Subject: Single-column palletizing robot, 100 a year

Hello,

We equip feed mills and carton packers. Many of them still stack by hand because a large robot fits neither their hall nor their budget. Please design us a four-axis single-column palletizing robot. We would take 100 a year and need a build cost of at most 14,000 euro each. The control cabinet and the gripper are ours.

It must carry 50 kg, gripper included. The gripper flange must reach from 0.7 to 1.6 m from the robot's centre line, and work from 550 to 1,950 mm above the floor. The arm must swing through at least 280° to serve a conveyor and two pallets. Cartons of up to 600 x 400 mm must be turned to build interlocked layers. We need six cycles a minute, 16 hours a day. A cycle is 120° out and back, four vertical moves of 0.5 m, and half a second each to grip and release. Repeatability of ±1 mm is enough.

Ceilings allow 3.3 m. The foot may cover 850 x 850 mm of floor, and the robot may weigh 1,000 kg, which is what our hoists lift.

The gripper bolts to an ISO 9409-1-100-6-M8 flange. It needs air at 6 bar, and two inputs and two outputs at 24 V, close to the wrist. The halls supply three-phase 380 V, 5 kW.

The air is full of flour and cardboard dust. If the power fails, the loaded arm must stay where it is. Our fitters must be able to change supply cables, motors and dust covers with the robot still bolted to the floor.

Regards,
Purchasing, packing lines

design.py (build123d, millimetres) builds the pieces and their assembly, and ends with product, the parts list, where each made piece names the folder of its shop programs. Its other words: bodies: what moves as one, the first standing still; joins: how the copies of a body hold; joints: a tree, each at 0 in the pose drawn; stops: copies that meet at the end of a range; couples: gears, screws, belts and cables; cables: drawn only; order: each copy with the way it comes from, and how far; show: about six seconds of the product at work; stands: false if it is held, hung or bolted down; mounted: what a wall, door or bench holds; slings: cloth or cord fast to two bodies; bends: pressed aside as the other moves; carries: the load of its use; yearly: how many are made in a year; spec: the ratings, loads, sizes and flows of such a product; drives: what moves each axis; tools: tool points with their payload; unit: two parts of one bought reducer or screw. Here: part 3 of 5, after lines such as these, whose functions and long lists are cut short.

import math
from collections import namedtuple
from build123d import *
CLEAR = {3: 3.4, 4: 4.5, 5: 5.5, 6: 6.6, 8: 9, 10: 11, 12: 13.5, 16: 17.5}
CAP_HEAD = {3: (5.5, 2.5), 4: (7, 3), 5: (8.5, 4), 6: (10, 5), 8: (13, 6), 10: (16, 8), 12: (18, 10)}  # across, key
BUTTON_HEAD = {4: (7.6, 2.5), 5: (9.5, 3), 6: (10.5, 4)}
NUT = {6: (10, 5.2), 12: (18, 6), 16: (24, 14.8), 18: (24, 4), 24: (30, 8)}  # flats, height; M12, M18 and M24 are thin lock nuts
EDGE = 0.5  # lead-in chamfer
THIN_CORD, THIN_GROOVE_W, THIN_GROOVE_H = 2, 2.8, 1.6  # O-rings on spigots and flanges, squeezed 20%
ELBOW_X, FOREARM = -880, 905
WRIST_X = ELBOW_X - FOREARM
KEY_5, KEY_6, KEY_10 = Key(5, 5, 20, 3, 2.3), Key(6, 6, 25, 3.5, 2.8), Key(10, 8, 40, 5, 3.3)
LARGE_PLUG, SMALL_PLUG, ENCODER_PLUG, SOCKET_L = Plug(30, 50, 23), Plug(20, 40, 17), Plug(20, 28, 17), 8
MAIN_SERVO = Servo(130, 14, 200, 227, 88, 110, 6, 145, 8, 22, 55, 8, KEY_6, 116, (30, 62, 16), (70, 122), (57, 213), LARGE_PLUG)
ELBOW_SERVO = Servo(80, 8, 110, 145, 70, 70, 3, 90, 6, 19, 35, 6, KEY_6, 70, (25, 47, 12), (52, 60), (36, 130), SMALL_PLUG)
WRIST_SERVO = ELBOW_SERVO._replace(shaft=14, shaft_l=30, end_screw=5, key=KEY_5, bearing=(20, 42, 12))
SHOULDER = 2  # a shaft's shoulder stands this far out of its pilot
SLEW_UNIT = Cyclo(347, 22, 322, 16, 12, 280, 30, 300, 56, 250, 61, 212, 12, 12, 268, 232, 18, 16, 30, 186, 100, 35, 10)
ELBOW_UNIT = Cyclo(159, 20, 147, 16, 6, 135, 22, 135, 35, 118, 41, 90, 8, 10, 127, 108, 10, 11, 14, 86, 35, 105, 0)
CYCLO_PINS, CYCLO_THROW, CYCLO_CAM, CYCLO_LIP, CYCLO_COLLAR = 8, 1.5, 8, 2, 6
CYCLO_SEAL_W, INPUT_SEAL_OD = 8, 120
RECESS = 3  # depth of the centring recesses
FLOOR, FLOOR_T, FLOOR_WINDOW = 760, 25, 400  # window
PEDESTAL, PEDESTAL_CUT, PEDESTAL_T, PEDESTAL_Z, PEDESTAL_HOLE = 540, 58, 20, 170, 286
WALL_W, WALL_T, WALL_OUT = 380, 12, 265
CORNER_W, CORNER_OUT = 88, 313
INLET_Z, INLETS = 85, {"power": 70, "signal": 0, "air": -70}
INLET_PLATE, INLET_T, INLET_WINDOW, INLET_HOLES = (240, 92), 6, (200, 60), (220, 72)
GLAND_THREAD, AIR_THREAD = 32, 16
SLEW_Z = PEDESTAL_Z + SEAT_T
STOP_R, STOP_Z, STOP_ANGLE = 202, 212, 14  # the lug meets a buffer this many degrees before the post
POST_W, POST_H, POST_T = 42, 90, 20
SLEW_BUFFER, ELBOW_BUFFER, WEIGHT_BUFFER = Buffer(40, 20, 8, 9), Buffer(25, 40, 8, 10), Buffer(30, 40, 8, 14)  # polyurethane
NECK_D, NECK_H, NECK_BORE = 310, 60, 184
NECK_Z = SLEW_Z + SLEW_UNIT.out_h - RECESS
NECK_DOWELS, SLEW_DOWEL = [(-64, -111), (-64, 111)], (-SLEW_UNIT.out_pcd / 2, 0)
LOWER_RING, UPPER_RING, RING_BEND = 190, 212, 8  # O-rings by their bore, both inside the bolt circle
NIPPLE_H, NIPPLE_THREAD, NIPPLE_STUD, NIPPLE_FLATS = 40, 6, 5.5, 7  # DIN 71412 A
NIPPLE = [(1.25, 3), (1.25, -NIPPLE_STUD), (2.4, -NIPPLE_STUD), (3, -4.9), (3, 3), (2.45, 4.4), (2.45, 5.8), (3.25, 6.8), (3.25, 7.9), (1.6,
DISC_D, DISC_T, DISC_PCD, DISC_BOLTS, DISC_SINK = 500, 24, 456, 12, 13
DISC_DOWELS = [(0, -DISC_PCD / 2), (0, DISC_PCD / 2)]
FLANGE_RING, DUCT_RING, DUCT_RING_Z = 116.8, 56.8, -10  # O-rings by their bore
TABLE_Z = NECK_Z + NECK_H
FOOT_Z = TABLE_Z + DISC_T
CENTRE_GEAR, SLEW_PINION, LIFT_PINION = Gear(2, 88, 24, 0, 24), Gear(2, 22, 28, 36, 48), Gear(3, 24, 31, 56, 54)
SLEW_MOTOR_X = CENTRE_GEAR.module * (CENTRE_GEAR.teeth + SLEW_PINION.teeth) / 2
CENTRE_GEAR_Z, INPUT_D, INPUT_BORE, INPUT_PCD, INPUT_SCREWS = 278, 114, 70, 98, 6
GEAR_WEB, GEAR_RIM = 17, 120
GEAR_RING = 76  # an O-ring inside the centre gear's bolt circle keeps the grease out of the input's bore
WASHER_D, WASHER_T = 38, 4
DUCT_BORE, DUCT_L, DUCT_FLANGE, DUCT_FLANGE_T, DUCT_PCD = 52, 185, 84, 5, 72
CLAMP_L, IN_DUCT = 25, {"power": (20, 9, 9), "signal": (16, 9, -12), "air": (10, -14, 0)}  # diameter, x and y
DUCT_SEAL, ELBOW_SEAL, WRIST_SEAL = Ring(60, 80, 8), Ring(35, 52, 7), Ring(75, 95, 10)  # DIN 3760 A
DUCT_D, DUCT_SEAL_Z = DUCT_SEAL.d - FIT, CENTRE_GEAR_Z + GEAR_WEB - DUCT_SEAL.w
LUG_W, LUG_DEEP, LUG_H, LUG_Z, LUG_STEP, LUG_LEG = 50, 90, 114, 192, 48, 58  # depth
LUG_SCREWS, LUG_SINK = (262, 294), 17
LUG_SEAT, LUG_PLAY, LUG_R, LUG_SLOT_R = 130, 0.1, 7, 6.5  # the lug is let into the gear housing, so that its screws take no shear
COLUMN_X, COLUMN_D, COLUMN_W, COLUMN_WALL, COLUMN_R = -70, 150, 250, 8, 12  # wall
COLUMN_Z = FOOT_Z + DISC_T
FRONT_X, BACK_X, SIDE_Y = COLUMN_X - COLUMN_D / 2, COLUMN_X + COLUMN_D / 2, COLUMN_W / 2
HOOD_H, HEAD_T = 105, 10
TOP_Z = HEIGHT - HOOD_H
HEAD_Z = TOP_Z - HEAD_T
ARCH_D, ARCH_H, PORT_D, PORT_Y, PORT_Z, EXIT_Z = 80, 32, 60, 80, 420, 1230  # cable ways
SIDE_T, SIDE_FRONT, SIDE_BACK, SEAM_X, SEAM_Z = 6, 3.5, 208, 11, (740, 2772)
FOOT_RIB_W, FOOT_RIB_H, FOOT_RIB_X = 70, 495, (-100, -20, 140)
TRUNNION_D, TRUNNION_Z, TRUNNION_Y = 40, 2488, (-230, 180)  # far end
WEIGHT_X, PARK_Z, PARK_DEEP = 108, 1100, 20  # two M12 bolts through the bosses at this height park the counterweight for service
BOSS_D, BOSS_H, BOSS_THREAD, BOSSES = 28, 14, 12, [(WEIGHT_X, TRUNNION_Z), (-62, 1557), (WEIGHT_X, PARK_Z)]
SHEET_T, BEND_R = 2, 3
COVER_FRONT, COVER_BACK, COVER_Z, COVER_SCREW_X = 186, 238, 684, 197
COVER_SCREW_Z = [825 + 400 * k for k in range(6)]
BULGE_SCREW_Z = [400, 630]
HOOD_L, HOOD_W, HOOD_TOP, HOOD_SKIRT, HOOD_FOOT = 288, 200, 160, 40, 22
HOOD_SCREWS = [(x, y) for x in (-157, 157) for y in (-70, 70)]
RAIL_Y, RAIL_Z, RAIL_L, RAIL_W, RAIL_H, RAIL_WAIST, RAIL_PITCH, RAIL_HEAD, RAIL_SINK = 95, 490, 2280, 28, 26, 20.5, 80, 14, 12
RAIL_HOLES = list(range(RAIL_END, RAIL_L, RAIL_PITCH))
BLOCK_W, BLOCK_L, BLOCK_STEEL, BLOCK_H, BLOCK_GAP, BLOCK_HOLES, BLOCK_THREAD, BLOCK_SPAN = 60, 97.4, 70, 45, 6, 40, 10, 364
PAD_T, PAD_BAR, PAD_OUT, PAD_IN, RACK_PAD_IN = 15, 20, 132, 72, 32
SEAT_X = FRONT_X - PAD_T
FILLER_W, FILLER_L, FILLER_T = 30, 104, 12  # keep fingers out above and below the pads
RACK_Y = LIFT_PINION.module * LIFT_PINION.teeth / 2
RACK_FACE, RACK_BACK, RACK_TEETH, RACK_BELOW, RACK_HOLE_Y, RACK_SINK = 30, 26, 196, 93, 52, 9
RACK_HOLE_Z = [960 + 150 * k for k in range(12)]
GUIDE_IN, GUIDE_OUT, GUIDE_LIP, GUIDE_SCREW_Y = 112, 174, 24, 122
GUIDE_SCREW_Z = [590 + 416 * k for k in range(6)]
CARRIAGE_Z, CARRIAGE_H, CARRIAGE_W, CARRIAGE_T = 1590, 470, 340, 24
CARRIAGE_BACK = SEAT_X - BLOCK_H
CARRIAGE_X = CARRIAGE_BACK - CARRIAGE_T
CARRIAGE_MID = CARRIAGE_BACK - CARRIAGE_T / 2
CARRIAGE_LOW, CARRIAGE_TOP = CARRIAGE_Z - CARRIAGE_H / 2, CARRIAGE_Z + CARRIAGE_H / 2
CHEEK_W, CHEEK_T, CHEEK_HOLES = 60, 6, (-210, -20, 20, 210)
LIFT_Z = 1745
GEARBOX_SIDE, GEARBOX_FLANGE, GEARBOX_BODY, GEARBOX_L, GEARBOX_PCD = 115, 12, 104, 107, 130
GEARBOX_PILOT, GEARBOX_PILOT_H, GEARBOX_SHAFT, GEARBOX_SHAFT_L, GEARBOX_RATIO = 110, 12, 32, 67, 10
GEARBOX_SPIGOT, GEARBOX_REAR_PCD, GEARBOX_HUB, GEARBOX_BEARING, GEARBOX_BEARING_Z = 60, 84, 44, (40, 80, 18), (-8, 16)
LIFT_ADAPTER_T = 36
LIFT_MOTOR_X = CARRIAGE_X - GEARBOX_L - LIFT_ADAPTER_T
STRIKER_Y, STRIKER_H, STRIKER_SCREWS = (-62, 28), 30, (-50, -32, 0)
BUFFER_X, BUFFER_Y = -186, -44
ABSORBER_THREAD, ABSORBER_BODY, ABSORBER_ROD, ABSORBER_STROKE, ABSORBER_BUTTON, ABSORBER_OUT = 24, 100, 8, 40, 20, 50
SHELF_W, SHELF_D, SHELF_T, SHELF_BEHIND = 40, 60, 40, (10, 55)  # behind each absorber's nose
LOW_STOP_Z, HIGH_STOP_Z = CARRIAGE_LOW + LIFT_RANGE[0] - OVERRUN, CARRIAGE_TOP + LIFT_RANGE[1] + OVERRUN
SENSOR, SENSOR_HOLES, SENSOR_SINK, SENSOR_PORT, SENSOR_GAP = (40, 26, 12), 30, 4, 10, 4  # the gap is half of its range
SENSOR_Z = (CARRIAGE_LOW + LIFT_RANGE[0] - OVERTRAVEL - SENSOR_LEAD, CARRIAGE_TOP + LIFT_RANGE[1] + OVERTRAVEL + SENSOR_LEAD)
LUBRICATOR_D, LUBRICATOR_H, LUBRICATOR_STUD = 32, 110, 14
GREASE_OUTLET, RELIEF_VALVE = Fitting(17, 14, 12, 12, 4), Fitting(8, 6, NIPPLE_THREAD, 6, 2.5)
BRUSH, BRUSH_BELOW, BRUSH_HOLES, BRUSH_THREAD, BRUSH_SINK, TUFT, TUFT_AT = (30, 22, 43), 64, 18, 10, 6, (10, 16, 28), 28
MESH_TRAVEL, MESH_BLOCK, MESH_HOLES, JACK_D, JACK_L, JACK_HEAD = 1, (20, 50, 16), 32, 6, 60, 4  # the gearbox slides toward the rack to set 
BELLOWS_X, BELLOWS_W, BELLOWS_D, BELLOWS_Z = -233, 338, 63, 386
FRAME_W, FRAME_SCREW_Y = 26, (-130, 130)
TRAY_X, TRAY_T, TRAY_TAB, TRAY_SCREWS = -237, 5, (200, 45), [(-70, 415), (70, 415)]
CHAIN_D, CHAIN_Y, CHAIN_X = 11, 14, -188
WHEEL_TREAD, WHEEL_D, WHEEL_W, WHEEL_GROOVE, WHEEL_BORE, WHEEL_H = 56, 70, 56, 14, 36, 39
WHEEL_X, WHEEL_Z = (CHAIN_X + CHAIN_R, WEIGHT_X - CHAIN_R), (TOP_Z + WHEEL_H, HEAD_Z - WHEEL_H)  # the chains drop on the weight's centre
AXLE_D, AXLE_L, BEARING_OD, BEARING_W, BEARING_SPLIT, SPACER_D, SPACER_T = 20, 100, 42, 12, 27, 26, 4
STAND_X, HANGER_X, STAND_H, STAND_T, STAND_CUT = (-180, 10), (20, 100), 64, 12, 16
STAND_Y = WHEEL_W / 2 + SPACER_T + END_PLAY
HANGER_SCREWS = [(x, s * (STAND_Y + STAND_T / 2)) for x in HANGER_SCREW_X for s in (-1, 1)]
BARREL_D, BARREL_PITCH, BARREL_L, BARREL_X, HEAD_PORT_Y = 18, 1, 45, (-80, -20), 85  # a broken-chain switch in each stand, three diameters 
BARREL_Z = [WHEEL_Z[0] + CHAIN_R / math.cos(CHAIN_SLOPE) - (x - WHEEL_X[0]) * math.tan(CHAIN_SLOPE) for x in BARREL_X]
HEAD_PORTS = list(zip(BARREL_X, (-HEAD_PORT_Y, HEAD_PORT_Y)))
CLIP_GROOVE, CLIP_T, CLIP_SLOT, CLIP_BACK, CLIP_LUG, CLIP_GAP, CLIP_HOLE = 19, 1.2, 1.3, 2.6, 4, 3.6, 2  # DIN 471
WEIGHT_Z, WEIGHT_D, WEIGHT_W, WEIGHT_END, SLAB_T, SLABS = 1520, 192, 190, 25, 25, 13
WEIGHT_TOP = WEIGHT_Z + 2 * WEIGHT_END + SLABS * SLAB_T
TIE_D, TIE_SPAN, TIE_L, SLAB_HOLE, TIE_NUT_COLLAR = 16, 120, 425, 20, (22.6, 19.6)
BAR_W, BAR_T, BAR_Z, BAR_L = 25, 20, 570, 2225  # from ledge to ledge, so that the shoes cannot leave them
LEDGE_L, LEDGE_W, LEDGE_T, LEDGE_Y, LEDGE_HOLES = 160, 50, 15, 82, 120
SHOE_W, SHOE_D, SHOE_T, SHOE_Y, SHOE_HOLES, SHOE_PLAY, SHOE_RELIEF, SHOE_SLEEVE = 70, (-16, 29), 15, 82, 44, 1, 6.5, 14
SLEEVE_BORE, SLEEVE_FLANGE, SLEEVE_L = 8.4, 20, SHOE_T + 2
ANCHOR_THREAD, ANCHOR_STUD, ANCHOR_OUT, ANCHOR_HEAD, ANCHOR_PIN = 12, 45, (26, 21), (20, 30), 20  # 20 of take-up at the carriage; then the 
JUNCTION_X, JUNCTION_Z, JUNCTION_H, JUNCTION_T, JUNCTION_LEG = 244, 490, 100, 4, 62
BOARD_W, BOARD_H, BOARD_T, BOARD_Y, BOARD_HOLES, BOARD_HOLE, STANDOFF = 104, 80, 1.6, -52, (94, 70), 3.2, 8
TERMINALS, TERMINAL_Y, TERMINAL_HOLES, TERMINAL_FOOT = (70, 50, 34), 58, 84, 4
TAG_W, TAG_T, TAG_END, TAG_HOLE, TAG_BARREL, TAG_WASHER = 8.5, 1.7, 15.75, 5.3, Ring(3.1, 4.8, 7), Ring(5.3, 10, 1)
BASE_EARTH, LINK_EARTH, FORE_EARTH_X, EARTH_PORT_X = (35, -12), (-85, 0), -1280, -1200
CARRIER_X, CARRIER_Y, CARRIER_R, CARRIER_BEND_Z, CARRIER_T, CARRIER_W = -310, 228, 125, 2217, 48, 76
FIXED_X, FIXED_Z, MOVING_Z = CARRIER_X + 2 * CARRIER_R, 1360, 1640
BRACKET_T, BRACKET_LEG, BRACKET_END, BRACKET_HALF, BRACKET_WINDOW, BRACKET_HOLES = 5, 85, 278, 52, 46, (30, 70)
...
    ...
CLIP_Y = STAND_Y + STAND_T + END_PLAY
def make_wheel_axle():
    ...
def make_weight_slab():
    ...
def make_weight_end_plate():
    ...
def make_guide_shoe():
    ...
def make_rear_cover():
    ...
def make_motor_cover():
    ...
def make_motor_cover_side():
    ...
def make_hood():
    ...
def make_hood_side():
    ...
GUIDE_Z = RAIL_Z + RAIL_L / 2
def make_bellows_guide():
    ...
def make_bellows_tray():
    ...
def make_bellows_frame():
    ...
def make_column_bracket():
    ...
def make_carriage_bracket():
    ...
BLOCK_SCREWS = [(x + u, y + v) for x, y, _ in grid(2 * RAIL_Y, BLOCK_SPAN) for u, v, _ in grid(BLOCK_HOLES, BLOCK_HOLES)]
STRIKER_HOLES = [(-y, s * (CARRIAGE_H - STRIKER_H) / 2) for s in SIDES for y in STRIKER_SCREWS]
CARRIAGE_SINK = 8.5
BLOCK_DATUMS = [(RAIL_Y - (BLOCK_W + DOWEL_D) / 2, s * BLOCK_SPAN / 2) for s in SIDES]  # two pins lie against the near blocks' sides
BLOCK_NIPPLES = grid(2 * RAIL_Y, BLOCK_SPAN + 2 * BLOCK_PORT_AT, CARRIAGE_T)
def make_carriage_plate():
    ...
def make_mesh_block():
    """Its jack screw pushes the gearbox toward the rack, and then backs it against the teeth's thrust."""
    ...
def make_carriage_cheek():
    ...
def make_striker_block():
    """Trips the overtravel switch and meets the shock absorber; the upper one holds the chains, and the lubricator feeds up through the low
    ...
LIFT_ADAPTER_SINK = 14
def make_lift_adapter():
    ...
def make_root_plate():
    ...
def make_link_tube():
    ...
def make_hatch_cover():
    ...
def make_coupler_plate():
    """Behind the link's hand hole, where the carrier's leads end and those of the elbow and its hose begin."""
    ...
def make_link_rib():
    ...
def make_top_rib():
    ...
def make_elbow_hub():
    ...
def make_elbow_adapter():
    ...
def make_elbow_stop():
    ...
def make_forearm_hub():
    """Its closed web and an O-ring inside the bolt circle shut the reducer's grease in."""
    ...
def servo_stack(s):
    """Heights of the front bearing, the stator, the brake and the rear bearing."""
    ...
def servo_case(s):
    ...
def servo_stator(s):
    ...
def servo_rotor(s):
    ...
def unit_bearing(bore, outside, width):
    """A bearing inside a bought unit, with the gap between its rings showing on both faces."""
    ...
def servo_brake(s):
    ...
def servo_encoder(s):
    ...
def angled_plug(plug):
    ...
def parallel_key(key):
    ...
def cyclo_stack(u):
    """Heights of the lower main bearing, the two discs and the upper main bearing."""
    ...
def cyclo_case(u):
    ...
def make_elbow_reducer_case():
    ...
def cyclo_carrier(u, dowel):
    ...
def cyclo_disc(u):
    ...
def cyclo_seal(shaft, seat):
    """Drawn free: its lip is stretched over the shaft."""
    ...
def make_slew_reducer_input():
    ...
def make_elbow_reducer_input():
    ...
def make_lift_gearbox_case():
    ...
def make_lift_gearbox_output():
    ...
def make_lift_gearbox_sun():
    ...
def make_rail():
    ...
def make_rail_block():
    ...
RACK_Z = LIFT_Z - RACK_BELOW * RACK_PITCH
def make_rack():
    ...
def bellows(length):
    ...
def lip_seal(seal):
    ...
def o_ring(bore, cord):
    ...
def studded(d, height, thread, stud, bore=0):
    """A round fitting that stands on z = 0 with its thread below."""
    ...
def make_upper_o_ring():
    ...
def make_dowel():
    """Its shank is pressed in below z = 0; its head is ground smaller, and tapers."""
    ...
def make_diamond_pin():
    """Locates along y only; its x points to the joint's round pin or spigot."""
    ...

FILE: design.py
def make_lift_buffer():
    """A hydraulic shock absorber with its rod out, as one piece"""
    return turned(eased(stepped([(ABSORBER_THREAD, 0), (ABSORBER_ROD, ABSORBER_STROKE), (ABSORBER_BUTTON, ABSORBER_OUT)], z=-ABSORBER_BODY)))


def make_brush_holder():
    with BuildPart() as holder:
        Box(*BRUSH, align=BELOW)
        with Locations(pair(BRUSH_HOLES)):
            hole(5, BRUSH_THREAD)
        with Locations(far(0, BRUSH[1] / 2, -TUFT_AT)):
            hole(GREASE_OUTLET.bore, BRUSH[1])
    return holder.part


def make_brush_tuft():
    """Drawn free: the pinion's teeth bend it aside."""
    with BuildPart() as tuft:
        with Locations((0, BRUSH[1] / 2, -TUFT_AT)):
            Box(*TUFT, align=(Align.CENTER, Align.MIN, Align.CENTER))
    return tuft.part


def make_cable_coupler():
    """A panel socket with its plug in it"""
    return turned(eased(stepped([(COUPLER_THREAD, 0), (COUPLER_D, SOCKET_L), (COUPLER_D - 2, COUPLER_H)], z=-COUPLER_STUD)))


def make_hose_gland():
    return turned(eased(stepped([(GLAND_THREAD, 0), (GLAND_D, GLAND_H)], [(GLAND_BORE, 2), (HOSE_D + 0.4, GLAND_H)], -GLAND_STUD)))


def grommet(d, wall, bore):
    """Lines a cable hole whose outer face lies on z = 0."""
    lip = d + 2 * GROMMET_T
    return turned(stepped([(lip, -wall), (d, 0), (lip, GROMMET_T)], [(bore or d - 2 * GROMMET_T, GROMMET_T)], -wall - GROMMET_T))


def make_cable_clamp():
    """Drawn free: squeezed into the top of the cable tube, it grips the trunks, so that they twist below it."""
    with BuildPart() as bush:
        add(studded(DUCT_BORE + 6, 3, DUCT_BORE + 1, CLAMP_L))
        for d, x, y in IN_DUCT.values():
            with Locations((x, y)):
                Hole(d / 2)
    return bush.part


def make_cable_grip():
    """Drawn free: squeezed into its bracket, it takes the pull of each cable at an end of the carrier; z = 0 is the middle of the sheet."""
    lip, half = BRACKET_WINDOW + 2 * GROMMET_T, BRACKET_T / 2
    with BuildPart() as grip:
        revolve(half_section(stepped([(lip, -half), (BRACKET_WINDOW + 1, half), (lip, half + GRIP_LIP)], z=-half - GRIP_LIP)), Axis.Z)
        for d, u, v in LANES.values():
            with Locations((u, v)):
                Hole(d / 2)
    return grip.part


def hex_fitting(f):
    with BuildPart() as body:
        add(hexagon(f.flats, f.h))
        Cylinder(f.thread / 2, f.stud, align=BELOW)
        Hole(f.bore / 2)
    return body.part


def make_earth_tag():
    start = TAG_END - TAG_BARREL.w
    with BuildPart() as tag:
        with BuildSketch():
            Circle(TAG_W / 2)
            Rectangle(start, TAG_BARREL.od, align=(Align.MIN, Align.CENTER))
            Circle(TAG_HOLE / 2, mode=Mode.SUBTRACT)
        extrude(amount=TAG_T)
        with Locations(rear(start, 0, TAG_BARREL.od / 2)):
            add(sleeve(*TAG_BARREL))
    return tag.part


def panel_socket(height, stud):
    with BuildPart() as socket:
        add(studded(GLAND_D + 2, height, GLAND_THREAD, stud))
        with Locations((0, 0, height)):
            hole(GLAND_BORE, 8)
            with Locations((GLAND_BORE / 2, 0)):
                Box(4, 3, 8, align=BELOW)
    return socket.part


def make_grease_nipple():
    with BuildPart() as nipple:
        revolve(half_section(NIPPLE), Axis.Z)
        with BuildSketch():
            RegularPolygon(NIPPLE_FLATS / 2, 6, major_radius=False, rotation=30)
            Circle(NIPPLE[0][0], mode=Mode.SUBTRACT)
        extrude(amount=NIPPLE[0][1])
    return nipple.part


def make_chain_anchor():
    d, height = ANCHOR_HEAD
    with BuildPart() as anchor:
        add(studded(d, height, ANCHOR_THREAD, ANCHOR_STUD))
        with Locations((0, 0, ANCHOR_PIN / 2)):
            Box(d, CHAIN_D + 1, height, align=ABOVE, mode=Mode.SUBTRACT)
        with Locations(near(z=ANCHOR_PIN)):
            Cylinder(2.5, d - 2)
    return anchor.part


def make_proximity_switch():
    with BuildPart() as switch:
        Box(*SENSOR, align=ABOVE)
        with Locations(pair(SENSOR_HOLES, SENSOR[2])):
            hole(CLEAR[4], SENSOR[2])
            hole(8, SENSOR_SINK)
    return switch.part


def make_chain_switch():
    return turned(eased(stepped([(BARREL_D, 0)], z=-BARREL_L)))


def make_terminal_block():
    length, width, height = TERMINALS
    with BuildPart() as block:
        Box(length, width, height, align=ABOVE)
        Box(TERMINAL_HOLES + 12, width / 2, TERMINAL_FOOT, align=ABOVE)
        with Locations(pair(TERMINAL_HOLES, TERMINAL_FOOT)):
            hole(CLEAR[4], TERMINAL_FOOT)
        with Locations((0, 0, height)), GridLocations(5.5, width / 2, 12, 2):
            Box(3, 6, 8, align=BELOW, mode=Mode.SUBTRACT)
    return block.part


def make_carrier_end():
    with BuildPart() as end:
        Box(CARRIER_T + 2 * END_WALL, CARRIER_W + 2 * END_WALL, END_H, align=ABOVE)
        Box(END_HOLES + 18, CARRIER_W / 2, END_WALL, align=ABOVE)
        Box(CARRIER_T + 1, CARRIER_W + 1, END_H, align=ABOVE, mode=Mode.SUBTRACT)
        with Locations(pair(END_HOLES, END_WALL)):
            hole(CLEAR[5], END_WALL)
    return end.part


def make_circlip():
    inner, across = CLIP_GROOVE / 2, (CLIP_GAP + CLIP_LUG) / 2
    with BuildPart() as clip:
        with BuildSketch() as flat:
            with Locations((0, 0.2 * CLIP_BACK)):
                Circle(inner + 0.8 * CLIP_BACK)
            with Locations([(s * across, -0.6 * inner) for s in SIDES]):
                Rectangle(CLIP_LUG, inner + CLIP_LUG, align=(Align.CENTER, Align.MAX))
            Circle(inner + CLIP_LUG, mode=Mode.INTERSECT)
            Circle(inner, mode=Mode.SUBTRACT)
            Rectangle(CLIP_GAP, inner + 2 * CLIP_LUG, align=(Align.CENTER, Align.MAX), mode=Mode.SUBTRACT)
            fillet(flat.vertices(), 0.15 * CLIP_BACK)
            with Locations([(s * across, -math.sqrt((inner + CLIP_LUG - CLIP_HOLE) ** 2 - across ** 2)) for s in SIDES]):
                Circle(CLIP_HOLE / 2, mode=Mode.SUBTRACT)
        extrude(amount=CLIP_T)
    return clip.part


def hexagon(flats, height):
    with BuildPart() as bar:
        with BuildSketch():
            RegularPolygon(flats / 2, 6, major_radius=False)
        extrude(amount=height)
    return bar.part


def nut(d):
    with BuildPart() as piece:
        add(hexagon(*NUT[d]))
        Hole(d / 2)
    return piece.part


def make_tie_nut():
    with BuildPart() as piece:
        add(nut(TIE_D))
        add(sleeve(TIE_D, *TIE_NUT_COLLAR))
    return piece.part


def make_standoff():
    with BuildPart() as post:
        add(hexagon(5.5, STANDOFF))
        Cylinder(3 / 2, 5, align=BELOW)
        with Locations((0, 0, STANDOFF)):
            hole(3, 6)
    return post.part


def make_shoe_sleeve():
    """Takes the screw's preload off the acetal; its flange keeps the shoe down."""
    return turned(stepped([(SHOE_SLEEVE, SHOE_T), (SLEEVE_FLANGE, SLEEVE_L)], [(SLEEVE_BORE, SLEEVE_L)]))


def make_jack_screw():
    with BuildPart() as bolt:
        add(hexagon(NUT[JACK_D][0], JACK_HEAD))
        Cylinder(JACK_D / 2, JACK_L, align=BELOW)
    return bolt.part


def make_tie_rod():
    return turned(eased(stepped([(TIE_D, 0)], z=-TIE_L)))


def screw(standard, d, length):
    across, key = (CAP_HEAD if standard == CAP else BUTTON_HEAD)[d]
    height = d if standard == CAP else 0.55 * d
    with BuildPart() as piece:
        with BuildSketch(Plane.XZ):
            with BuildLine():
                if standard == CAP:
                    crown = Line((across / 2, 0.9 * height), (0.45 * across, height))
                else:
                    crown = RadiusArc((across / 2, 0.15 * height), (0.62 * key, height), -0.6 * across)
                Polyline(crown @ 1, (0, height), (0, -length), (d / 2 - EDGE, -length), (d / 2, EDGE - length), (d / 2, 0), (across / 2, 0), crown @ 0)
            make_face()
        revolve(axis=Axis.Z)
        with Locations((0, 0, 0.45 * height)):
            add(hexagon(key, height), mode=Mode.SUBTRACT)
    return piece.part


# Where the units stand

SLEW = up(z=SLEW_Z)
SLEW_SKIRT = up(z=SLEW_Z - SLEW_UNIT.depth - SLEW_UNIT.skirt + 1)
SLEW_MOTOR = up(SLEW_MOTOR_X, 0, FOOT_Z)
SLEW_ROTOR = SLEW_MOTOR * Rot(0, 0, 180 / SLEW_PINION.teeth)
CARRIAGE = front(CARRIAGE_BACK, 0, CARRIAGE_Z)
GEARBOX = front(CARRIAGE_X, 0, LIFT_Z)
LIFT_MOTOR = front(LIFT_MOTOR_X, 0, LIFT_Z) * Rot(0, 0, -90)
ROOT_PLATE = front(CARRIAGE_X, 0, LINK_Z)
ELBOW = down(ELBOW_X, 0, HUB_SEAT)
ELBOW_ROTOR = up(ELBOW_X, 0, ELBOW_MOTOR_Z)
ELBOW_MOTOR = ELBOW_ROTOR * Rot(0, 0, 180)
WRIST = up(WRIST_X)
WRIST_MOTOR = up(WRIST_X, 0, WRIST_MOTOR_Z)
MAIN_MOTORS = [SLEW_MOTOR, LIFT_MOTOR]
PINIONS = [SLEW_ROTOR * Pos(0, 0, -MAIN_SERVO.pilot_h - SHOULDER - SLEW_PINION.length), GEARBOX * Pos(0, 0, -GEARBOX_PILOT_H - SHOULDER - LIFT_PINION.length)]
WHEELS = [near(x, 0, z) for x, z in zip(WHEEL_X, WHEEL_Z)]
WHEEL_BEARINGS = [w * Pos(0, 0, z) for w in WHEELS for z in (-WHEEL_W / 2, WHEEL_W / 2 - BEARING_W)]
ANCHOR_NUTS = [up(x, s * CHAIN_Y, z) for x, z in ((CHAIN_X, CARRIAGE_TOP), (WEIGHT_X, WEIGHT_TOP)) for s in SIDES]
ANCHORS = [place * Pos(0, 0, ANCHOR_OUT[k // 2]) for k, place in enumerate(ANCHOR_NUTS)]
WEIGHT_FACES = [down(WEIGHT_X, 0, WEIGHT_Z), up(WEIGHT_X, 0, WEIGHT_TOP)]
SHOES = [face * Rot(0, 0, turn) * Pos(0, SHOE_Y) for face in WEIGHT_FACES for turn in (0, 180)]
LEDGES = [end * Rot(0, 0, turn) * Pos(0, LEDGE_Y) for end in (up(WEIGHT_X, 0, BAR_Z), down(WEIGHT_X, 0, BAR_Z + BAR_L)) for turn in (0, 180)]
WEIGHT_BUFFERS = [p for ledge in LEDGES for p in at(ledge, pair(LEDGE_HOLES))]
ABSORBERS = [up(BUFFER_X, BUFFER_Y, LOW_STOP_Z - ABSORBER_OUT), down(BUFFER_X, BUFFER_Y, HIGH_STOP_Z + ABSORBER_OUT)]
ABSORBER_NUTS = [place * Pos(0, 0, -behind) for place, behind in zip(ABSORBERS, SHELF_BEHIND)]
SWITCHES = [front(FRONT_X, BUFFER_Y, z) for z in SENSOR_Z]
BARREL_Y = CHAIN_Y + CHAIN_D / 2 + SENSOR_GAP
CHAIN_SWITCHES = [side(x, s * BARREL_Y, z) for side, s, x, z in zip((far, near), SIDES, BARREL_X, BARREL_Z)]
BLOCKS = [front(SEAT_X, -a * RAIL_Y, CARRIAGE_Z + b * BLOCK_SPAN / 2) * Rot(0, 0, 90 - 90 * b) for a in SIDES for b in SIDES]
MESH = GEARBOX * Pos(RAIL_Y, 0)
JACK = GEARBOX * rear(0, 0, MESH_BLOCK[2] / 2)
BRUSH_SEAT = GEARBOX * Pos(0, -BRUSH_BELOW, -CARRIAGE_T)
PIN_PAIRS = [[up(x, y, z) * Rot(0, 0, 90) for x, y in points] for points, z in ((NECK_DOWELS, TABLE_Z), (DISC_DOWELS, FOOT_Z))] + [at(ROOT_PLATE, ROOT_DOWELS)]
DOWELS = [first for first, _ in PIN_PAIRS] + [CARRIAGE * down(x, y) for x, y in BLOCK_DATUMS]
DIAMOND_PINS = [second for _, second in PIN_PAIRS] + [SLEW * down(*SLEW_DOWEL, SLEW_UNIT.out_h), ELBOW * down(*OUTPUT_DOWEL, ELBOW_UNIT.out_h)]
HATCHES = [far(LINK_HATCH_X, LINK_W / 2, LINK_Z), down(FORE_HATCH_X, 0, FORE_Z - FORE_H / 2)]
COUPLER_FACE = front(COUPLER_X, 0, LINK_Z)
FRAMES = [up(BELLOWS_X, 0, BELLOWS_Z), down(BELLOWS_X, 0, HEAD_Z), down(BELLOWS_X, 0, CARRIAGE_LOW), up(BELLOWS_X, 0, CARRIAGE_TOP)]
CARRIER_ENDS = [up(FIXED_X, CARRIER_Y, FIXED_Z), up(CARRIER_X, CARRIER_Y, MOVING_Z)]
BOARD, TERMINAL = rear(JUNCTION_X, BOARD_Y, JUNCTION_Z), rear(JUNCTION_X, TERMINAL_Y, JUNCTION_Z)
LINK_TOP, ELBOW_STOP_Z = LINK_Z + LINK_H / 2, LINK_Z - LINK_H / 2 - PAD_BLOCK[2] / 2
INLET_STUD, OUTLET_STUD = 30, 14

INLET_Y = WALL_OUT + INLET_T
INLET = near(0, INLET_Y, INLET_Z)
EARTHS = {"base": INLET * Pos(*BASE_EARTH, INLET_T) * Rot(0, 0, 90), "carriage": ROOT_PLATE * Pos(*LINK_EARTH, ROOT_T) * Rot(0, 0, 180),
          "forearm": far(FORE_EARTH_X, FORE_W / 2, FORE_Z) * Rot(0, 0, 180)}


def plug_place(motor, socket, turn):
    return motor * rear(socket[0], 0, socket[1]) * Rot(0, 0, turn)


LARGE_PLUGS = {"slew power": plug_place(SLEW_MOTOR, MAIN_SERVO.power, 0), "lift power": plug_place(LIFT_MOTOR, MAIN_SERVO.power, 220)}
SMALL_PLUGS = {"elbow power": plug_place(ELBOW_MOTOR, ELBOW_SERVO.power, 180), "wrist power": plug_place(WRIST_MOTOR, WRIST_SERVO.power, -90)}
ENCODER_PLUGS = {"slew encoder": plug_place(SLEW_MOTOR, MAIN_SERVO.signal, 180), "lift encoder": plug_place(LIFT_MOTOR, MAIN_SERVO.signal, 230),
                 "elbow encoder": plug_place(ELBOW_MOTOR, ELBOW_SERVO.signal, 180), "wrist encoder": plug_place(WRIST_MOTOR, WRIST_SERVO.signal, -50)}
PLUGS = {name: (plug, place) for plug, places in ((LARGE_PLUG, LARGE_PLUGS), (SMALL_PLUG, SMALL_PLUGS), (ENCODER_PLUG, ENCODER_PLUGS)) for name, place in places.items()}


def link_rib(turn, out, across):
    """A rib on the link's root, turned about the link from its top face."""
    return up(ROOT_X, 0, LINK_Z) * Rot(turn, 0, 0) * far(0, across, out)


def frame_screws(frames):
    return [f * Pos(CARRIAGE_MID - BELLOWS_X, y, SHEET_T) for f in frames for y in FRAME_SCREW_Y]


Grommets = namedtuple("Grommets", "d wall places bore", defaults=[0])  # with a bore, it is slit and closes on its cable
GROMMETS = {
    "Column grommet": Grommets(PORT_D, COLUMN_WALL, COLUMN_PORTS),
    "Head grommet": Grommets(SENSOR_PORT, HEAD_T, at(up(z=TOP_Z), HEAD_PORTS)),
    "Link grommet": Grommets(LINK_PORT, LINK_WALL, [far(CARRIER_X, LINK_W / 2, LINK_Z)]),
    "Hub grommet": Grommets(HUB_PORT, (HUB_D - HUB_BORE) // 2 + 1, [rear(ELBOW_X + HUB_D / 2, 0, HUB_PORT_Z)]),
    "Forearm grommet": Grommets(LEAD_PORT, FORE_WALL, [up(WRIST_X + LEAD_X, y, FORE_TOP) for y in LEAD_Y], LANES["wrist power"].d),
    "Earth grommet": Grommets(EARTH_PORT, FORE_WALL, [far(EARTH_PORT_X, FORE_W / 2, FORE_Z)]),
}

CAP, BUTTON = "ISO4762", "ISO7380"  # classes 12.9 and 10.9; all but the earth screws go in with medium thread locker
Screws = namedtuple("Screws", "standard d length body places")
CHEEK_Y = CARRIAGE_W / 2 + CHEEK_T
SCREWS = {
    "Inlet screw": Screws(BUTTON, 5, 12, "base", at(INLET * down(), grid(*INLET_HOLES))),
    **{f"{body.capitalize()} earth screw": Screws(CAP, 5, 8, body, [place * Pos(0, 0, TAG_T + TAG_WASHER.w)]) for body, place in EARTHS.items()},
    "Slew case screw": Screws(CAP, 12, 40, "base", at(SLEW, case_holes(SLEW_UNIT, SLEW_UNIT.flange))),
    "Centre gear screw": Screws(CAP, 6, 25, "slew input", at(up(z=CENTRE_GEAR_Z), ring(INPUT_PCD, INPUT_SCREWS, GEAR_WEB))),
    "Turntable screw": Screws(CAP, 12, 90, "column", at(up(), neck_holes(FOOT_Z - DISC_SINK))),
    "Cable tube screw": Screws(CAP, 4, 12, "column", at(up(), corners(DUCT_PCD, FOOT_Z + DUCT_FLANGE_T))),
    "Lug screw": Screws(CAP, 12, 90, "column", [near(0, LUG_SINK - LUG_DEEP - LUG_SEAT, z) for z in LUG_SCREWS]),
    "Foot screw": Screws(CAP, 12, 30, "column", at(up(), disc_holes(COLUMN_Z - DISC_SINK))),
    "Slew motor screw": Screws(CAP, 8, 25, "column", at(SLEW_MOTOR, corners(MAIN_SERVO.pcd, MAIN_SERVO.flange))),
    "Slew pinion screw": Screws(CAP, 8, 20, "slew rotor", [PINIONS[0] * down(z=-WASHER_T)]),
    "Rail screw": Screws(CAP, 8, 25, "column", [front(SEAT_X - RAIL_H + RAIL_SINK, s * RAIL_Y, RAIL_Z + h) for s in SIDES for h in RAIL_HOLES]),
    "Rack screw": Screws(CAP, 8, 30, "column", [front(SEAT_X - RACK_FACE + RACK_SINK, RACK_HOLE_Y, z) for z in RACK_HOLE_Z]),
    "Guide screw": Screws(BUTTON, 5, 12, "column", [front(SEAT_X - SHEET_T, s * GUIDE_SCREW_Y, z) for s in SIDES for z in GUIDE_SCREW_Z]),
    "Switch screw": Screws(CAP, 4, 16, "column", [p for s in SWITCHES for p in at(s, pair(SENSOR_HOLES, SENSOR[2] - SENSOR_SINK))]),
    "Tray screw": Screws(BUTTON, 6, 12, "column", [front(FRONT_X - TRAY_T, y, z) for y, z in TRAY_SCREWS]),
    "Column frame screw": Screws(BUTTON, 5, 8, "column", frame_screws(FRAMES[:2])),
    "Column bracket screw": Screws(BUTTON, 6, 12, "column", [far(FIXED_X, SIDE_Y + BRACKET_T, FIXED_Z - h) for h in BRACKET_HOLES]),
    "Fixed end screw": Screws(CAP, 5, 10, "column", at(CARRIER_ENDS[0], pair(END_HOLES, END_WALL))),
    "Board screw": Screws(CAP, 3, 6, "column", at(BOARD, grid(*BOARD_HOLES, STANDOFF + BOARD_T))),
    "Terminal screw": Screws(CAP, 4, 8, "column", at(TERMINAL, pair(TERMINAL_HOLES, TERMINAL_FOOT))),
    "Cover screw": Screws(BUTTON, 5, 8, "column", [p for z in BULGE_SCREW_Z + COVER_SCREW_Z for p in both_sides(COVER_SCREW_X, SIDE_Y + SHEET_T, z)]),
    "Hood screw": Screws(BUTTON, 6, 10, "column", at(up(COLUMN_X), level(HOOD_SCREWS, TOP_Z + SHEET_T))),
    "Hanger screw": Screws(CAP, 6, 25, "column", at(up(z=TOP_Z), HANGER_SCREWS)),
    "Shoe screw": Screws(CAP, 8, 30, "counterweight", [p for s in SHOES for p in at(s, pair(SHOE_HOLES, SLEEVE_L))]),
    "Block screw": Screws(CAP, 8, 25, "carriage", at(CARRIAGE, level(BLOCK_SCREWS, CARRIAGE_T - CARRIAGE_SINK))),
    "Striker screw": Screws(CAP, 8, 30, "carriage", at(CARRIAGE, level(STRIKER_HOLES, CARRIAGE_T - CARRIAGE_SINK))),
    "Cheek screw": Screws(BUTTON, 6, 16, "carriage", [near(CARRIAGE_MID, -CHEEK_Y, CARRIAGE_Z + h) for h in CHEEK_HOLES] + [far(CARRIAGE_MID, CHEEK_Y, CARRIAGE_Z + h) for h in CHEEK_HOLES[::3]]),
    "Carriage bracket screw": Screws(BUTTON, 6, 20, "carriage", [far(CARRIAGE_MID, CHEEK_Y + BRACKET_T, MOVING_Z - h) for h in BRACKET_HOLES]),
    "Moving end screw": Screws(CAP, 5, 10, "carriage", at(CARRIER_ENDS[1], pair(END_HOLES, END_WALL))),
    "Carriage frame screw": Screws(BUTTON, 5, 10, "carriage", frame_screws(FRAMES[2:])),
    "Gearbox screw": Screws(CAP, 8, 25, "carriage", at(GEARBOX, corners(GEARBOX_PCD, GEARBOX_FLANGE))),
    "Mesh block screw": Screws(CAP, 6, 25, "carriage", [MESH * Pos(0, s * MESH_HOLES / 2, MESH_BLOCK[2]) for s in SIDES]),
    "Brush screw": Screws(CAP, 5, 25, "carriage", at(BRUSH_SEAT, pair(BRUSH_HOLES, CARRIAGE_T - BRUSH_SINK))),
    "Lift pinion screw": Screws(CAP, 8, 20, "lift pinion", [PINIONS[1] * down(z=-WASHER_T)]),
    "Lift adapter screw": Screws(CAP, 6, 35, "carriage", at(GEARBOX, ring(GEARBOX_REAR_PCD, 4, GEARBOX_L + LIFT_ADAPTER_T - LIFT_ADAPTER_SINK))),
    "Lift motor screw": Screws(CAP, 8, 30, "carriage", at(LIFT_MOTOR, corners(MAIN_SERVO.pcd, MAIN_SERVO.flange))),
    "Root screw": Screws(CAP, 12, 40, "carriage", at(ROOT_PLATE, level(ROOT_BOLTS, ROOT_T))),
    "Link hatch screw": Screws(BUTTON, 4, 8, "carriage", at(HATCHES[0], grid(*HATCH_HOLES, SHEET_T))),
    "Elbow case screw": Screws(CAP, 6, 30, "carriage", at(ELBOW, case_holes(ELBOW_UNIT, ELBOW_UNIT.flange))),
    "Elbow adapter screw": Screws(CAP, 6, 30, "carriage", at(ELBOW_ROTOR, ring(ELBOW_UNIT.pcd, ADAPTER_SCREWS))),
    "Elbow motor screw": Screws(CAP, 6, 20, "carriage", at(ELBOW_MOTOR, corners(ELBOW_SERVO.pcd, ELBOW_SERVO.flange))),
    "Forearm screw": Screws(CAP, 10, 40, "forearm", at(ELBOW, output_holes(ELBOW_UNIT, ELBOW_UNIT.out_h + FORE_HUB_WEB))),
    "Lid screw": Screws(BUTTON, 4, 8, "forearm", at(down(ELBOW_X, 0, FORE_HUB_Z + RECESS), corners(LID_PCD, SHEET_T))),
    "Forearm hatch screw": Screws(BUTTON, 4, 8, "forearm", at(HATCHES[1], grid(*HATCH_HOLES, SHEET_T))),
    "Valve screw": Screws(CAP, 5, 6, "forearm", [up(VALVE_X, y, FORE_TOP) for y in VALVE_Y]),
    "Roller bearing screw": Screws(CAP, 5, 55, "forearm", at(WRIST, ring(ROLLER_PCD[1], ROLLER_SCREWS, WRIST_LEDGE - WRIST_SINK))),
    "Spline screw": Screws(CAP, 4, 16, "forearm", at(WRIST, ring(SPLINE_PCD, SPLINE_SCREWS, SPLINE_Z + SPLINE_W))),
    "Wrist adapter screw": Screws(CAP, 5, 35, "forearm", at(WRIST, wrist_adapter_holes(WRIST_MOTOR_Z))),
    "Wrist motor screw": Screws(CAP, 6, 20, "forearm", at(WRIST_MOTOR, corners(WRIST_SERVO.pcd, WRIST_SERVO.flange))),
    "Wave generator screw": Screws(CAP, 5, 12, "wrist rotor", [down(WRIST_X, 0, SPLINE_Z - WAVE_FLOOR)]),
    "Drive hub screw": Screws(CAP, 5, 30, "flange", at(WRIST, ring(ROLLER_PCD[0], ROLLER_SCREWS, ROLLER_Z + ROLLER_W + DRIVE_HUB_T))),
    "Flexspline screw": Screws(CAP, CUP_THREAD, 16, "flange", at(WRIST, ring(CUP_PCD, CUP_SCREWS, SPLINE_Z - CUP_L + CUP_BOSS_T))),
}


def placed(piece, places):
    return [place * piece for place in places]


def along(place, heights):
    return [place * Pos(0, 0, z) for z in heights]


def screws(name):
    return placed(screw(*SCREWS[name][:3]), SCREWS[name].places)


def grommets(name):
    d, wall, places, bore = GROMMETS[name]
    return placed(grommet(d, wall, bore), places)


def servo_bearings(s, motors):
    return placed(unit_bearing(*s.bearing), [p for motor in motors for p in along(motor, servo_stack(s)[::3])])


def main_bearings(u, place):
    return placed(unit_bearing(u.frame, u.bore, u.bearing_w), along(place, cyclo_stack(u)[::3]))


if __name__ == "__main__":
    assembly = Compound(children=[
        up() * make_floor_plate(),  # Floor plate-1
        *placed(make_pedestal_wall(), [Rot(0, 0, a) * near(0, WALL_T - WALL_OUT, FLOOR_T) for a in (-90, 0, 90)]),  # Pedestal wall
        far(0, WALL_OUT - WALL_T, FLOOR_T) * make_inlet_wall(),  # Inlet wall-1
        *placed(make_corner_plate(), [Rot(0, 0, 45 + 90 * k) * near(0, WALL_T - CORNER_OUT, FLOOR_T) for k in range(4)]),  # Corner plate
        up(z=PEDESTAL_Z - PEDESTAL_T) * make_pedestal_top(),  # Pedestal top-1
        up(z=PEDESTAL_Z) * make_seat_ring(),  # Seat ring-1
        near(-STOP_R, POST_T / 2, PEDESTAL_Z) * make_stop_post(),  # Stop post-1
        *placed(studded(*SLEW_BUFFER), both_sides(-STOP_R, POST_T / 2, STOP_Z)),  # Slew buffer
        INLET * make_inlet_plate(),  # Inlet plate-1
        far(INLETS["power"], INLET_Y, INLET_Z) * panel_socket(24, INLET_STUD),  # Power socket-1
        far(INLETS["signal"], INLET_Y, INLET_Z) * panel_socket(20, INLET_STUD),  # Signal socket-1
        far(INLETS["air"], INLET_Y, INLET_Z) * studded(22, 16, AIR_THREAD, INLET_STUD, 10),  # Air inlet-1

        SLEW * cyclo_case(SLEW_UNIT),  # Slew reducer case-1
        SLEW * cyclo_carrier(SLEW_UNIT, SLEW_DOWEL),  # Slew reducer carrier-1
        SLEW * make_slew_reducer_input(),  # Slew reducer input-1
        *main_bearings(SLEW_UNIT, SLEW),  # Slew main bearing
        *placed(cyclo_disc(SLEW_UNIT), along(SLEW, cyclo_stack(SLEW_UNIT)[1:3])),  # Slew cycloid disc
        SLEW * down(z=SLEW_UNIT.neck_h - 1) * cyclo_seal(SLEW_UNIT.out_d, SLEW_UNIT.bore),  # Slew reducer seal-1
        SLEW_SKIRT * cyclo_seal(SLEW_UNIT.frame + CYCLO_COLLAR, SLEW_UNIT.bore),  # Slew lower seal-1
        SLEW_SKIRT * cyclo_seal(SLEW_UNIT.shaft, INPUT_SEAL_OD),  # Slew input seal-1
        up(z=CENTRE_GEAR_Z) * make_centre_gear(),  # Centre gear-1
        up(z=CENTRE_GEAR_Z + RECESS + THIN_GROOVE_H / 2) * o_ring(GEAR_RING, THIN_CORD),  # Centre gear O-ring-1
        up(z=DUCT_SEAL_Z) * lip_seal(DUCT_SEAL),  # Cable tube seal-1
        up(z=NECK_Z) * make_gear_housing(),  # Gear housing-1
        up(z=NECK_Z + RECESS + THIN_GROOVE_H / 2) * o_ring(LOWER_RING, THIN_CORD),  # Lower O-ring-1
        up(z=TABLE_Z - THIN_GROOVE_H / 2) * make_upper_o_ring(),  # Upper O-ring-1
        *placed(make_grease_nipple(), [far(0, NECK_D / 2, NECK_Z + NIPPLE_H), ELBOW_ROTOR * Pos(*ELBOW_NIPPLE), *at(CARRIAGE, BLOCK_NIPPLES)]),  # Grease nipple
        *placed(hex_fitting(RELIEF_VALVE), [front(-NECK_D / 2, 0, NECK_Z + NIPPLE_H), ELBOW_ROTOR * Pos(*ELBOW_RELIEF)]),  # Relief valve
        near(0, -LUG_SEAT, LUG_Z) * make_slew_lug(),  # Slew lug-1
        up(z=TABLE_Z) * make_turntable(),  # Turntable-1
        up(z=FOOT_Z) * make_cable_tube(),  # Cable tube-1
        up(z=FOOT_Z + DUCT_RING_Z) * o_ring(DUCT_RING, THIN_CORD),  # Cable tube O-ring-1
        *placed(o_ring(FLANGE_RING, THIN_CORD), [SLEW_MOTOR * Pos(0, 0, -THIN_GROOVE_H / 2), up(WRIST_X, 0, WRIST_Z + RETAINER_T / 2)]),  # Flange O-ring
        *placed(make_dowel(), DOWELS),  # Dowel
        *placed(make_diamond_pin(), DIAMOND_PINS),  # Diamond pin
        *placed(servo_case(MAIN_SERVO), MAIN_MOTORS),  # Main servo case
        *placed(servo_stator(MAIN_SERVO), MAIN_MOTORS),  # Main servo stator
        *placed(servo_rotor(MAIN_SERVO), [SLEW_ROTOR, LIFT_MOTOR]),  # Main servo rotor
        *servo_bearings(MAIN_SERVO, MAIN_MOTORS),  # Main servo bearing
        *placed(servo_brake(MAIN_SERVO), MAIN_MOTORS),  # Main servo brake
        *placed(servo_encoder(MAIN_SERVO), MAIN_MOTORS),  # Main servo encoder
        *placed(parallel_key(KEY_6), [p * key_seat(s.shaft, s.shaft_l, KEY_6) for p, s in ((SLEW_ROTOR, MAIN_SERVO), (LIFT_MOTOR, MAIN_SERVO), (ELBOW_ROTOR, ELBOW_SERVO))]),  # Motor key
        PINIONS[0] * make_slew_pinion(),  # Slew pinion-1
        *placed(make_end_washer(), [p * down() for p in PINIONS]),  # End washer
        *placed(angled_plug(LARGE_PLUG), LARGE_PLUGS.values()),  # Large plug
        *placed(angled_plug(SMALL_PLUG), SMALL_PLUGS.values()),  # Small plug
        *placed(angled_plug(ENCODER_PLUG), ENCODER_PLUGS.values()),  # Encoder plug

        up(z=FOOT_Z) * make_foot_disc(),  # Foot disc-1
        up(COLUMN_X, 0, COLUMN_Z) * make_column_tube(),  # Column tube-1
        front(FRONT_X, 0, RAIL_Z) * make_rail_pad(),  # Rail pad-1
        front(FRONT_X, 0, RAIL_Z) * make_rack_pad(),  # Rack pad-1
        *placed(make_pad_filler(), at(front(FRONT_X, 0, GUIDE_Z), grid(2 * PAD_OUT - FILLER_W, RAIL_L + FILLER_L))),  # Pad filler
        *placed(make_side_plate(), [near(0, y, COLUMN_Z) for y in (SIDE_T - SIDE_Y, SIDE_Y)]),  # Side plate
        *placed(make_foot_rib(), [Location(Plane((x, s * SIDE_Y, COLUMN_Z), (0, 0, 1), (-s, 0, 0))) for s in SIDES for x in FOOT_RIB_X]),  # Foot rib
        *placed(make_guide_bar(), [up(WEIGHT_X, s * (SIDE_Y - SIDE_T - BAR_T / 2), BAR_Z) for s in SIDES]),  # Guide bar
        *placed(make_weight_ledge(), LEDGES),  # Weight ledge
        *placed(studded(*WEIGHT_BUFFER), WEIGHT_BUFFERS),  # Weight buffer
        far(COLUMN_X, TRUNNION_Y[0], TRUNNION_Z) * make_lifting_bar(),  # Lifting bar-1
        *placed(make_lashing_boss(), [near(x, -SIDE_Y, z) for x, z in BOSSES] + [far(WEIGHT_X, SIDE_Y, PARK_Z)]),  # Lashing boss
        *placed(make_buffer_shelf(), [p * Pos(FRONT_X - BUFFER_X, 0, -SHELF_T) for p in ABSORBER_NUTS]),  # Buffer shelf
        up(JUNCTION_X, 0, JUNCTION_Z) * make_junction_bracket(),  # Junction bracket-1
        up(z=HEAD_Z) * make_head_plate(),  # Head plate-1
        *placed(make_wheel_stand(), along(near(z=TOP_Z), (STAND_Y, -STAND_Y - STAND_T))),  # Wheel stand
        *placed(make_wheel_hanger(), along(near(z=HEAD_Z) * down(), (-STAND_Y - STAND_T, STAND_Y))),  # Wheel hanger
        *placed(make_rail(), [front(SEAT_X, s * RAIL_Y, RAIL_Z) for s in SIDES]),  # Rail
        front(SEAT_X, RACK_Y, RACK_Z) * make_rack(),  # Rack-1
        *placed(make_lift_buffer(), ABSORBERS),  # Lift buffer
        *placed(nut(ABSORBER_THREAD), ABSORBER_NUTS),  # Buffer nut
        *placed(make_proximity_switch(), SWITCHES),  # Overtravel switch
        *placed(make_chain_switch(), CHAIN_SWITCHES),  # Chain switch
        *placed(nut(BARREL_D), [p * down(z=BARREL_Y - STAND_Y - STAND_T) for p in CHAIN_SWITCHES]),  # Switch nut
        *placed(make_standoff(), at(BOARD, grid(*BOARD_HOLES))),  # Standoff
        BOARD * Pos(0, 0, STANDOFF) * make_junction_board(),  # Junction board-1
        TERMINAL * make_terminal_block(),  # Terminal block-1

        *placed(make_chain_wheel(), WHEELS),  # Chain wheel
        *placed(make_wheel_axle(), WHEELS),  # Wheel axle
        *placed(sleeve(AXLE_D, BEARING_SPLIT, BEARING_W), WHEEL_BEARINGS),  # Wheel bearing inner ring
        *placed(sleeve(BEARING_SPLIT + 0.6, BEARING_OD, BEARING_W), WHEEL_BEARINGS),  # Wheel bearing outer ring
        *placed(sleeve(AXLE_D + 0.1, SPACER_D, SPACER_T), [p for w in WHEELS for p in along(w, (-WHEEL_W / 2 - SPACER_T, WHEEL_W / 2))]),  # Wheel spacer
        *placed(make_circlip(), [p for x, z in zip(WHEEL_X, WHEEL_Z) for p in both_sides(x, CLIP_Y + (CLIP_SLOT - CLIP_T) / 2, z)]),  # Circlip
        *placed(make_weight_end_plate(), along(up(WEIGHT_X), (WEIGHT_Z, WEIGHT_TOP - WEIGHT_END))),  # Weight end plate
        *placed(make_weight_slab(), [up(WEIGHT_X, 0, WEIGHT_Z + WEIGHT_END + k * SLAB_T) for k in range(SLABS)]),  # Weight slab
        *placed(make_tie_rod(), at(up(WEIGHT_X), pair(TIE_SPAN, (WEIGHT_Z + WEIGHT_TOP + TIE_L) / 2))),  # Tie rod
        *placed(make_tie_nut(), [p for face in WEIGHT_FACES for p in at(face, pair(TIE_SPAN))]),  # Tie nut
        *placed(make_guide_shoe(), SHOES),  # Guide shoe
        *placed(make_shoe_sleeve(), [p for s in SHOES for p in at(s, pair(SHOE_HOLES))]),  # Shoe sleeve
        *placed(make_chain_anchor(), ANCHORS),  # Chain anchor
        *placed(nut(ANCHOR_THREAD), ANCHOR_NUTS),  # Anchor nut

        up(COVER_BACK, 0, COVER_Z) * make_rear_cover(),  # Rear cover-1
        near(COVER_FRONT, 0, COLUMN_Z) * make_motor_cover(),  # Motor cover-1
        *placed(make_motor_cover_side(), [near(COVER_FRONT, y, COLUMN_Z) for y in (-SIDE_Y, SIDE_Y + SHEET_T)]),  # Motor cover side
        near(COLUMN_X, 0, TOP_Z) * make_hood(),  # Hood-1

        *placed(make_hood_side(), both_sides(COLUMN_X, HOOD_W / 2 - SHEET_T, TOP_Z)),  # Hood side
        *placed(make_bellows_guide(), [down(SEAT_X, 0, GUIDE_Z), up(SEAT_X, 0, GUIDE_Z)]),  # Bellows guide
        near(FRONT_X, 0, BELLOWS_Z) * make_bellows_tray(),  # Bellows tray-1
        *placed(make_bellows_frame(), FRAMES),  # Bellows frame
        FRAMES[0] * Pos(0, 0, SHEET_T) * bellows(CARRIAGE_LOW - BELLOWS_Z - 2 * SHEET_T),  # Lower bellows-1
        FRAMES[3] * Pos(0, 0, SHEET_T) * bellows(HEAD_Z - CARRIAGE_TOP - 2 * SHEET_T),  # Upper bellows-1
        rear(FIXED_X, SIDE_Y, FIXED_Z) * make_column_bracket(),  # Column bracket-1
        rear(CARRIER_X, CHEEK_Y, MOVING_Z) * make_carriage_bracket(),  # Carriage bracket-1
        *placed(make_carrier_end(), CARRIER_ENDS),  # Carrier end

        *placed(make_rail_block(), BLOCKS),  # Rail block
        CARRIAGE * make_carriage_plate(),  # Carriage plate-1
        *placed(make_carriage_cheek(), both_sides(CARRIAGE_MID, CARRIAGE_W / 2, CARRIAGE_Z)),  # Carriage cheek
        *placed(make_striker_block(), along(up(CARRIAGE_BACK), (CARRIAGE_LOW, CARRIAGE_TOP - STRIKER_H))),  # Striker block
        down(CHAIN_X, CHAIN_Y, CARRIAGE_LOW) * studded(LUBRICATOR_D, LUBRICATOR_H, ANCHOR_THREAD, LUBRICATOR_STUD),  # Lubricator-1
        up(CHAIN_X, CHAIN_Y, CARRIAGE_LOW + STRIKER_H) * hex_fitting(GREASE_OUTLET),  # Grease outlet-1
        BRUSH_SEAT * make_brush_holder(),  # Brush holder-1
        BRUSH_SEAT * make_brush_tuft(),  # Brush tuft-1
        MESH * make_mesh_block(),  # Mesh block-1
        JACK * Pos(0, 0, GEARBOX_SIDE / 2 + JACK_L) * make_jack_screw(),  # Jack screw-1
        JACK * Pos(0, 0, RAIL_Y + MESH_BLOCK[0] / 2) * nut(JACK_D),  # Jack nut-1
        GEARBOX * make_lift_gearbox_case(),  # Lift gearbox case-1
        GEARBOX * make_lift_gearbox_output(),  # Lift gearbox output-1
        GEARBOX * Rot(0, 0, -90) * make_lift_gearbox_sun(),  # Lift gearbox sun-1
        *placed(unit_bearing(*GEARBOX_BEARING), along(GEARBOX, GEARBOX_BEARING_Z)),  # Lift gearbox bearing
        GEARBOX * key_seat(GEARBOX_SHAFT, GEARBOX_SHAFT_L, KEY_10) * parallel_key(KEY_10),  # Pinion key-1
        PINIONS[1] * make_lift_pinion(),  # Lift pinion-1
        GEARBOX * Pos(0, 0, GEARBOX_L) * make_lift_adapter(),  # Lift adapter-1

        ROOT_PLATE * make_root_plate(),  # Root plate-1
        up(ELBOW_X, 0, LINK_Z) * make_link_tube(),  # Link tube-1
        COUPLER_FACE * make_coupler_plate(),  # Coupler plate-1
        *placed(make_cable_coupler(), [COUPLER_FACE * Pos(*p) for name, p in COUPLERS.items() if name != "air"]),  # Cable coupler
        COUPLER_FACE * Pos(*COUPLERS["air"]) * studded(COUPLER_D, COUPLER_H, COUPLER_THREAD, COUPLER_STUD, LANES["air"].d),  # Air coupler-1
        *placed(make_hatch_cover(), HATCHES),  # Hatch cover
        *placed(make_top_rib(), [link_rib(0, LINK_H / 2, s * LINK_RIB_Y) for s in SIDES]),  # Top rib
        *placed(make_link_rib(), [link_rib(180, LINK_H / 2, s * LINK_RIB_Y) for s in SIDES] + [link_rib(a, LINK_W / 2, s * LINK_RIB_Z) for a in (90, -90) for s in SIDES]),  # Link rib
        up(ELBOW_X, 0, HUB_Z) * make_elbow_hub(),  # Elbow hub-1
        up(ELBOW_X + PAD_BLOCK_X, 0, ELBOW_STOP_Z) * make_elbow_stop(),  # Elbow stop-1
        *placed(studded(*ELBOW_BUFFER), both_sides(ELBOW_X + PAD_BUFFER_X, PAD_BLOCK[1] / 2, ELBOW_STOP_Z)),  # Elbow buffer
        ELBOW * make_elbow_reducer_case(),  # Elbow reducer case-1
        ELBOW * cyclo_carrier(ELBOW_UNIT, OUTPUT_DOWEL),  # Elbow reducer carrier-1
        ELBOW * make_elbow_reducer_input(),  # Elbow reducer input-1
        *main_bearings(ELBOW_UNIT, ELBOW),  # Elbow main bearing
        *placed(cyclo_disc(ELBOW_UNIT), along(ELBOW, cyclo_stack(ELBOW_UNIT)[1:3])),  # Elbow cycloid disc
        ELBOW * down(z=ELBOW_UNIT.neck_h - 1) * cyclo_seal(ELBOW_UNIT.out_d, ELBOW_UNIT.bore),  # Elbow reducer seal-1
        up(ELBOW_X, 0, HUB_LEDGE) * make_elbow_adapter(),  # Elbow adapter-1
        *placed(o_ring(ELBOW_RING, THIN_CORD), along(up(ELBOW_X), (HUB_LEDGE - ADAPTER_SPIGOT / 2, HUB_SEAT + ELBOW_UNIT.depth / 4))),  # Elbow O-ring
        down(ELBOW_X, 0, HUB_LEDGE - ADAPTER_SPIGOT + ELBOW_SEAL.w) * lip_seal(ELBOW_SEAL),  # Elbow input seal-1
        ELBOW_MOTOR * servo_case(ELBOW_SERVO),  # Elbow servo case-1
        ELBOW_MOTOR * servo_stator(ELBOW_SERVO),  # Elbow servo stator-1
        ELBOW_ROTOR * servo_rotor(ELBOW_SERVO),  # Elbow servo rotor-1
        *servo_bearings(ELBOW_SERVO, [ELBOW_MOTOR]),  # Elbow servo bearing
        ELBOW_MOTOR * servo_brake(ELBOW_SERVO),  # Elbow servo brake-1
        ELBOW_MOTOR * servo_encoder(ELBOW_SERVO),  # Elbow servo encoder-1
        *placed(make_hose_gland(), [up(HOSE_X[0], 0, LINK_TOP), up(HOSE_X[1], 0, FORE_TOP)]),  # Hose gland

        up(ELBOW_X, 0, FORE_HUB_Z) * make_forearm_hub(),  # Forearm hub-1
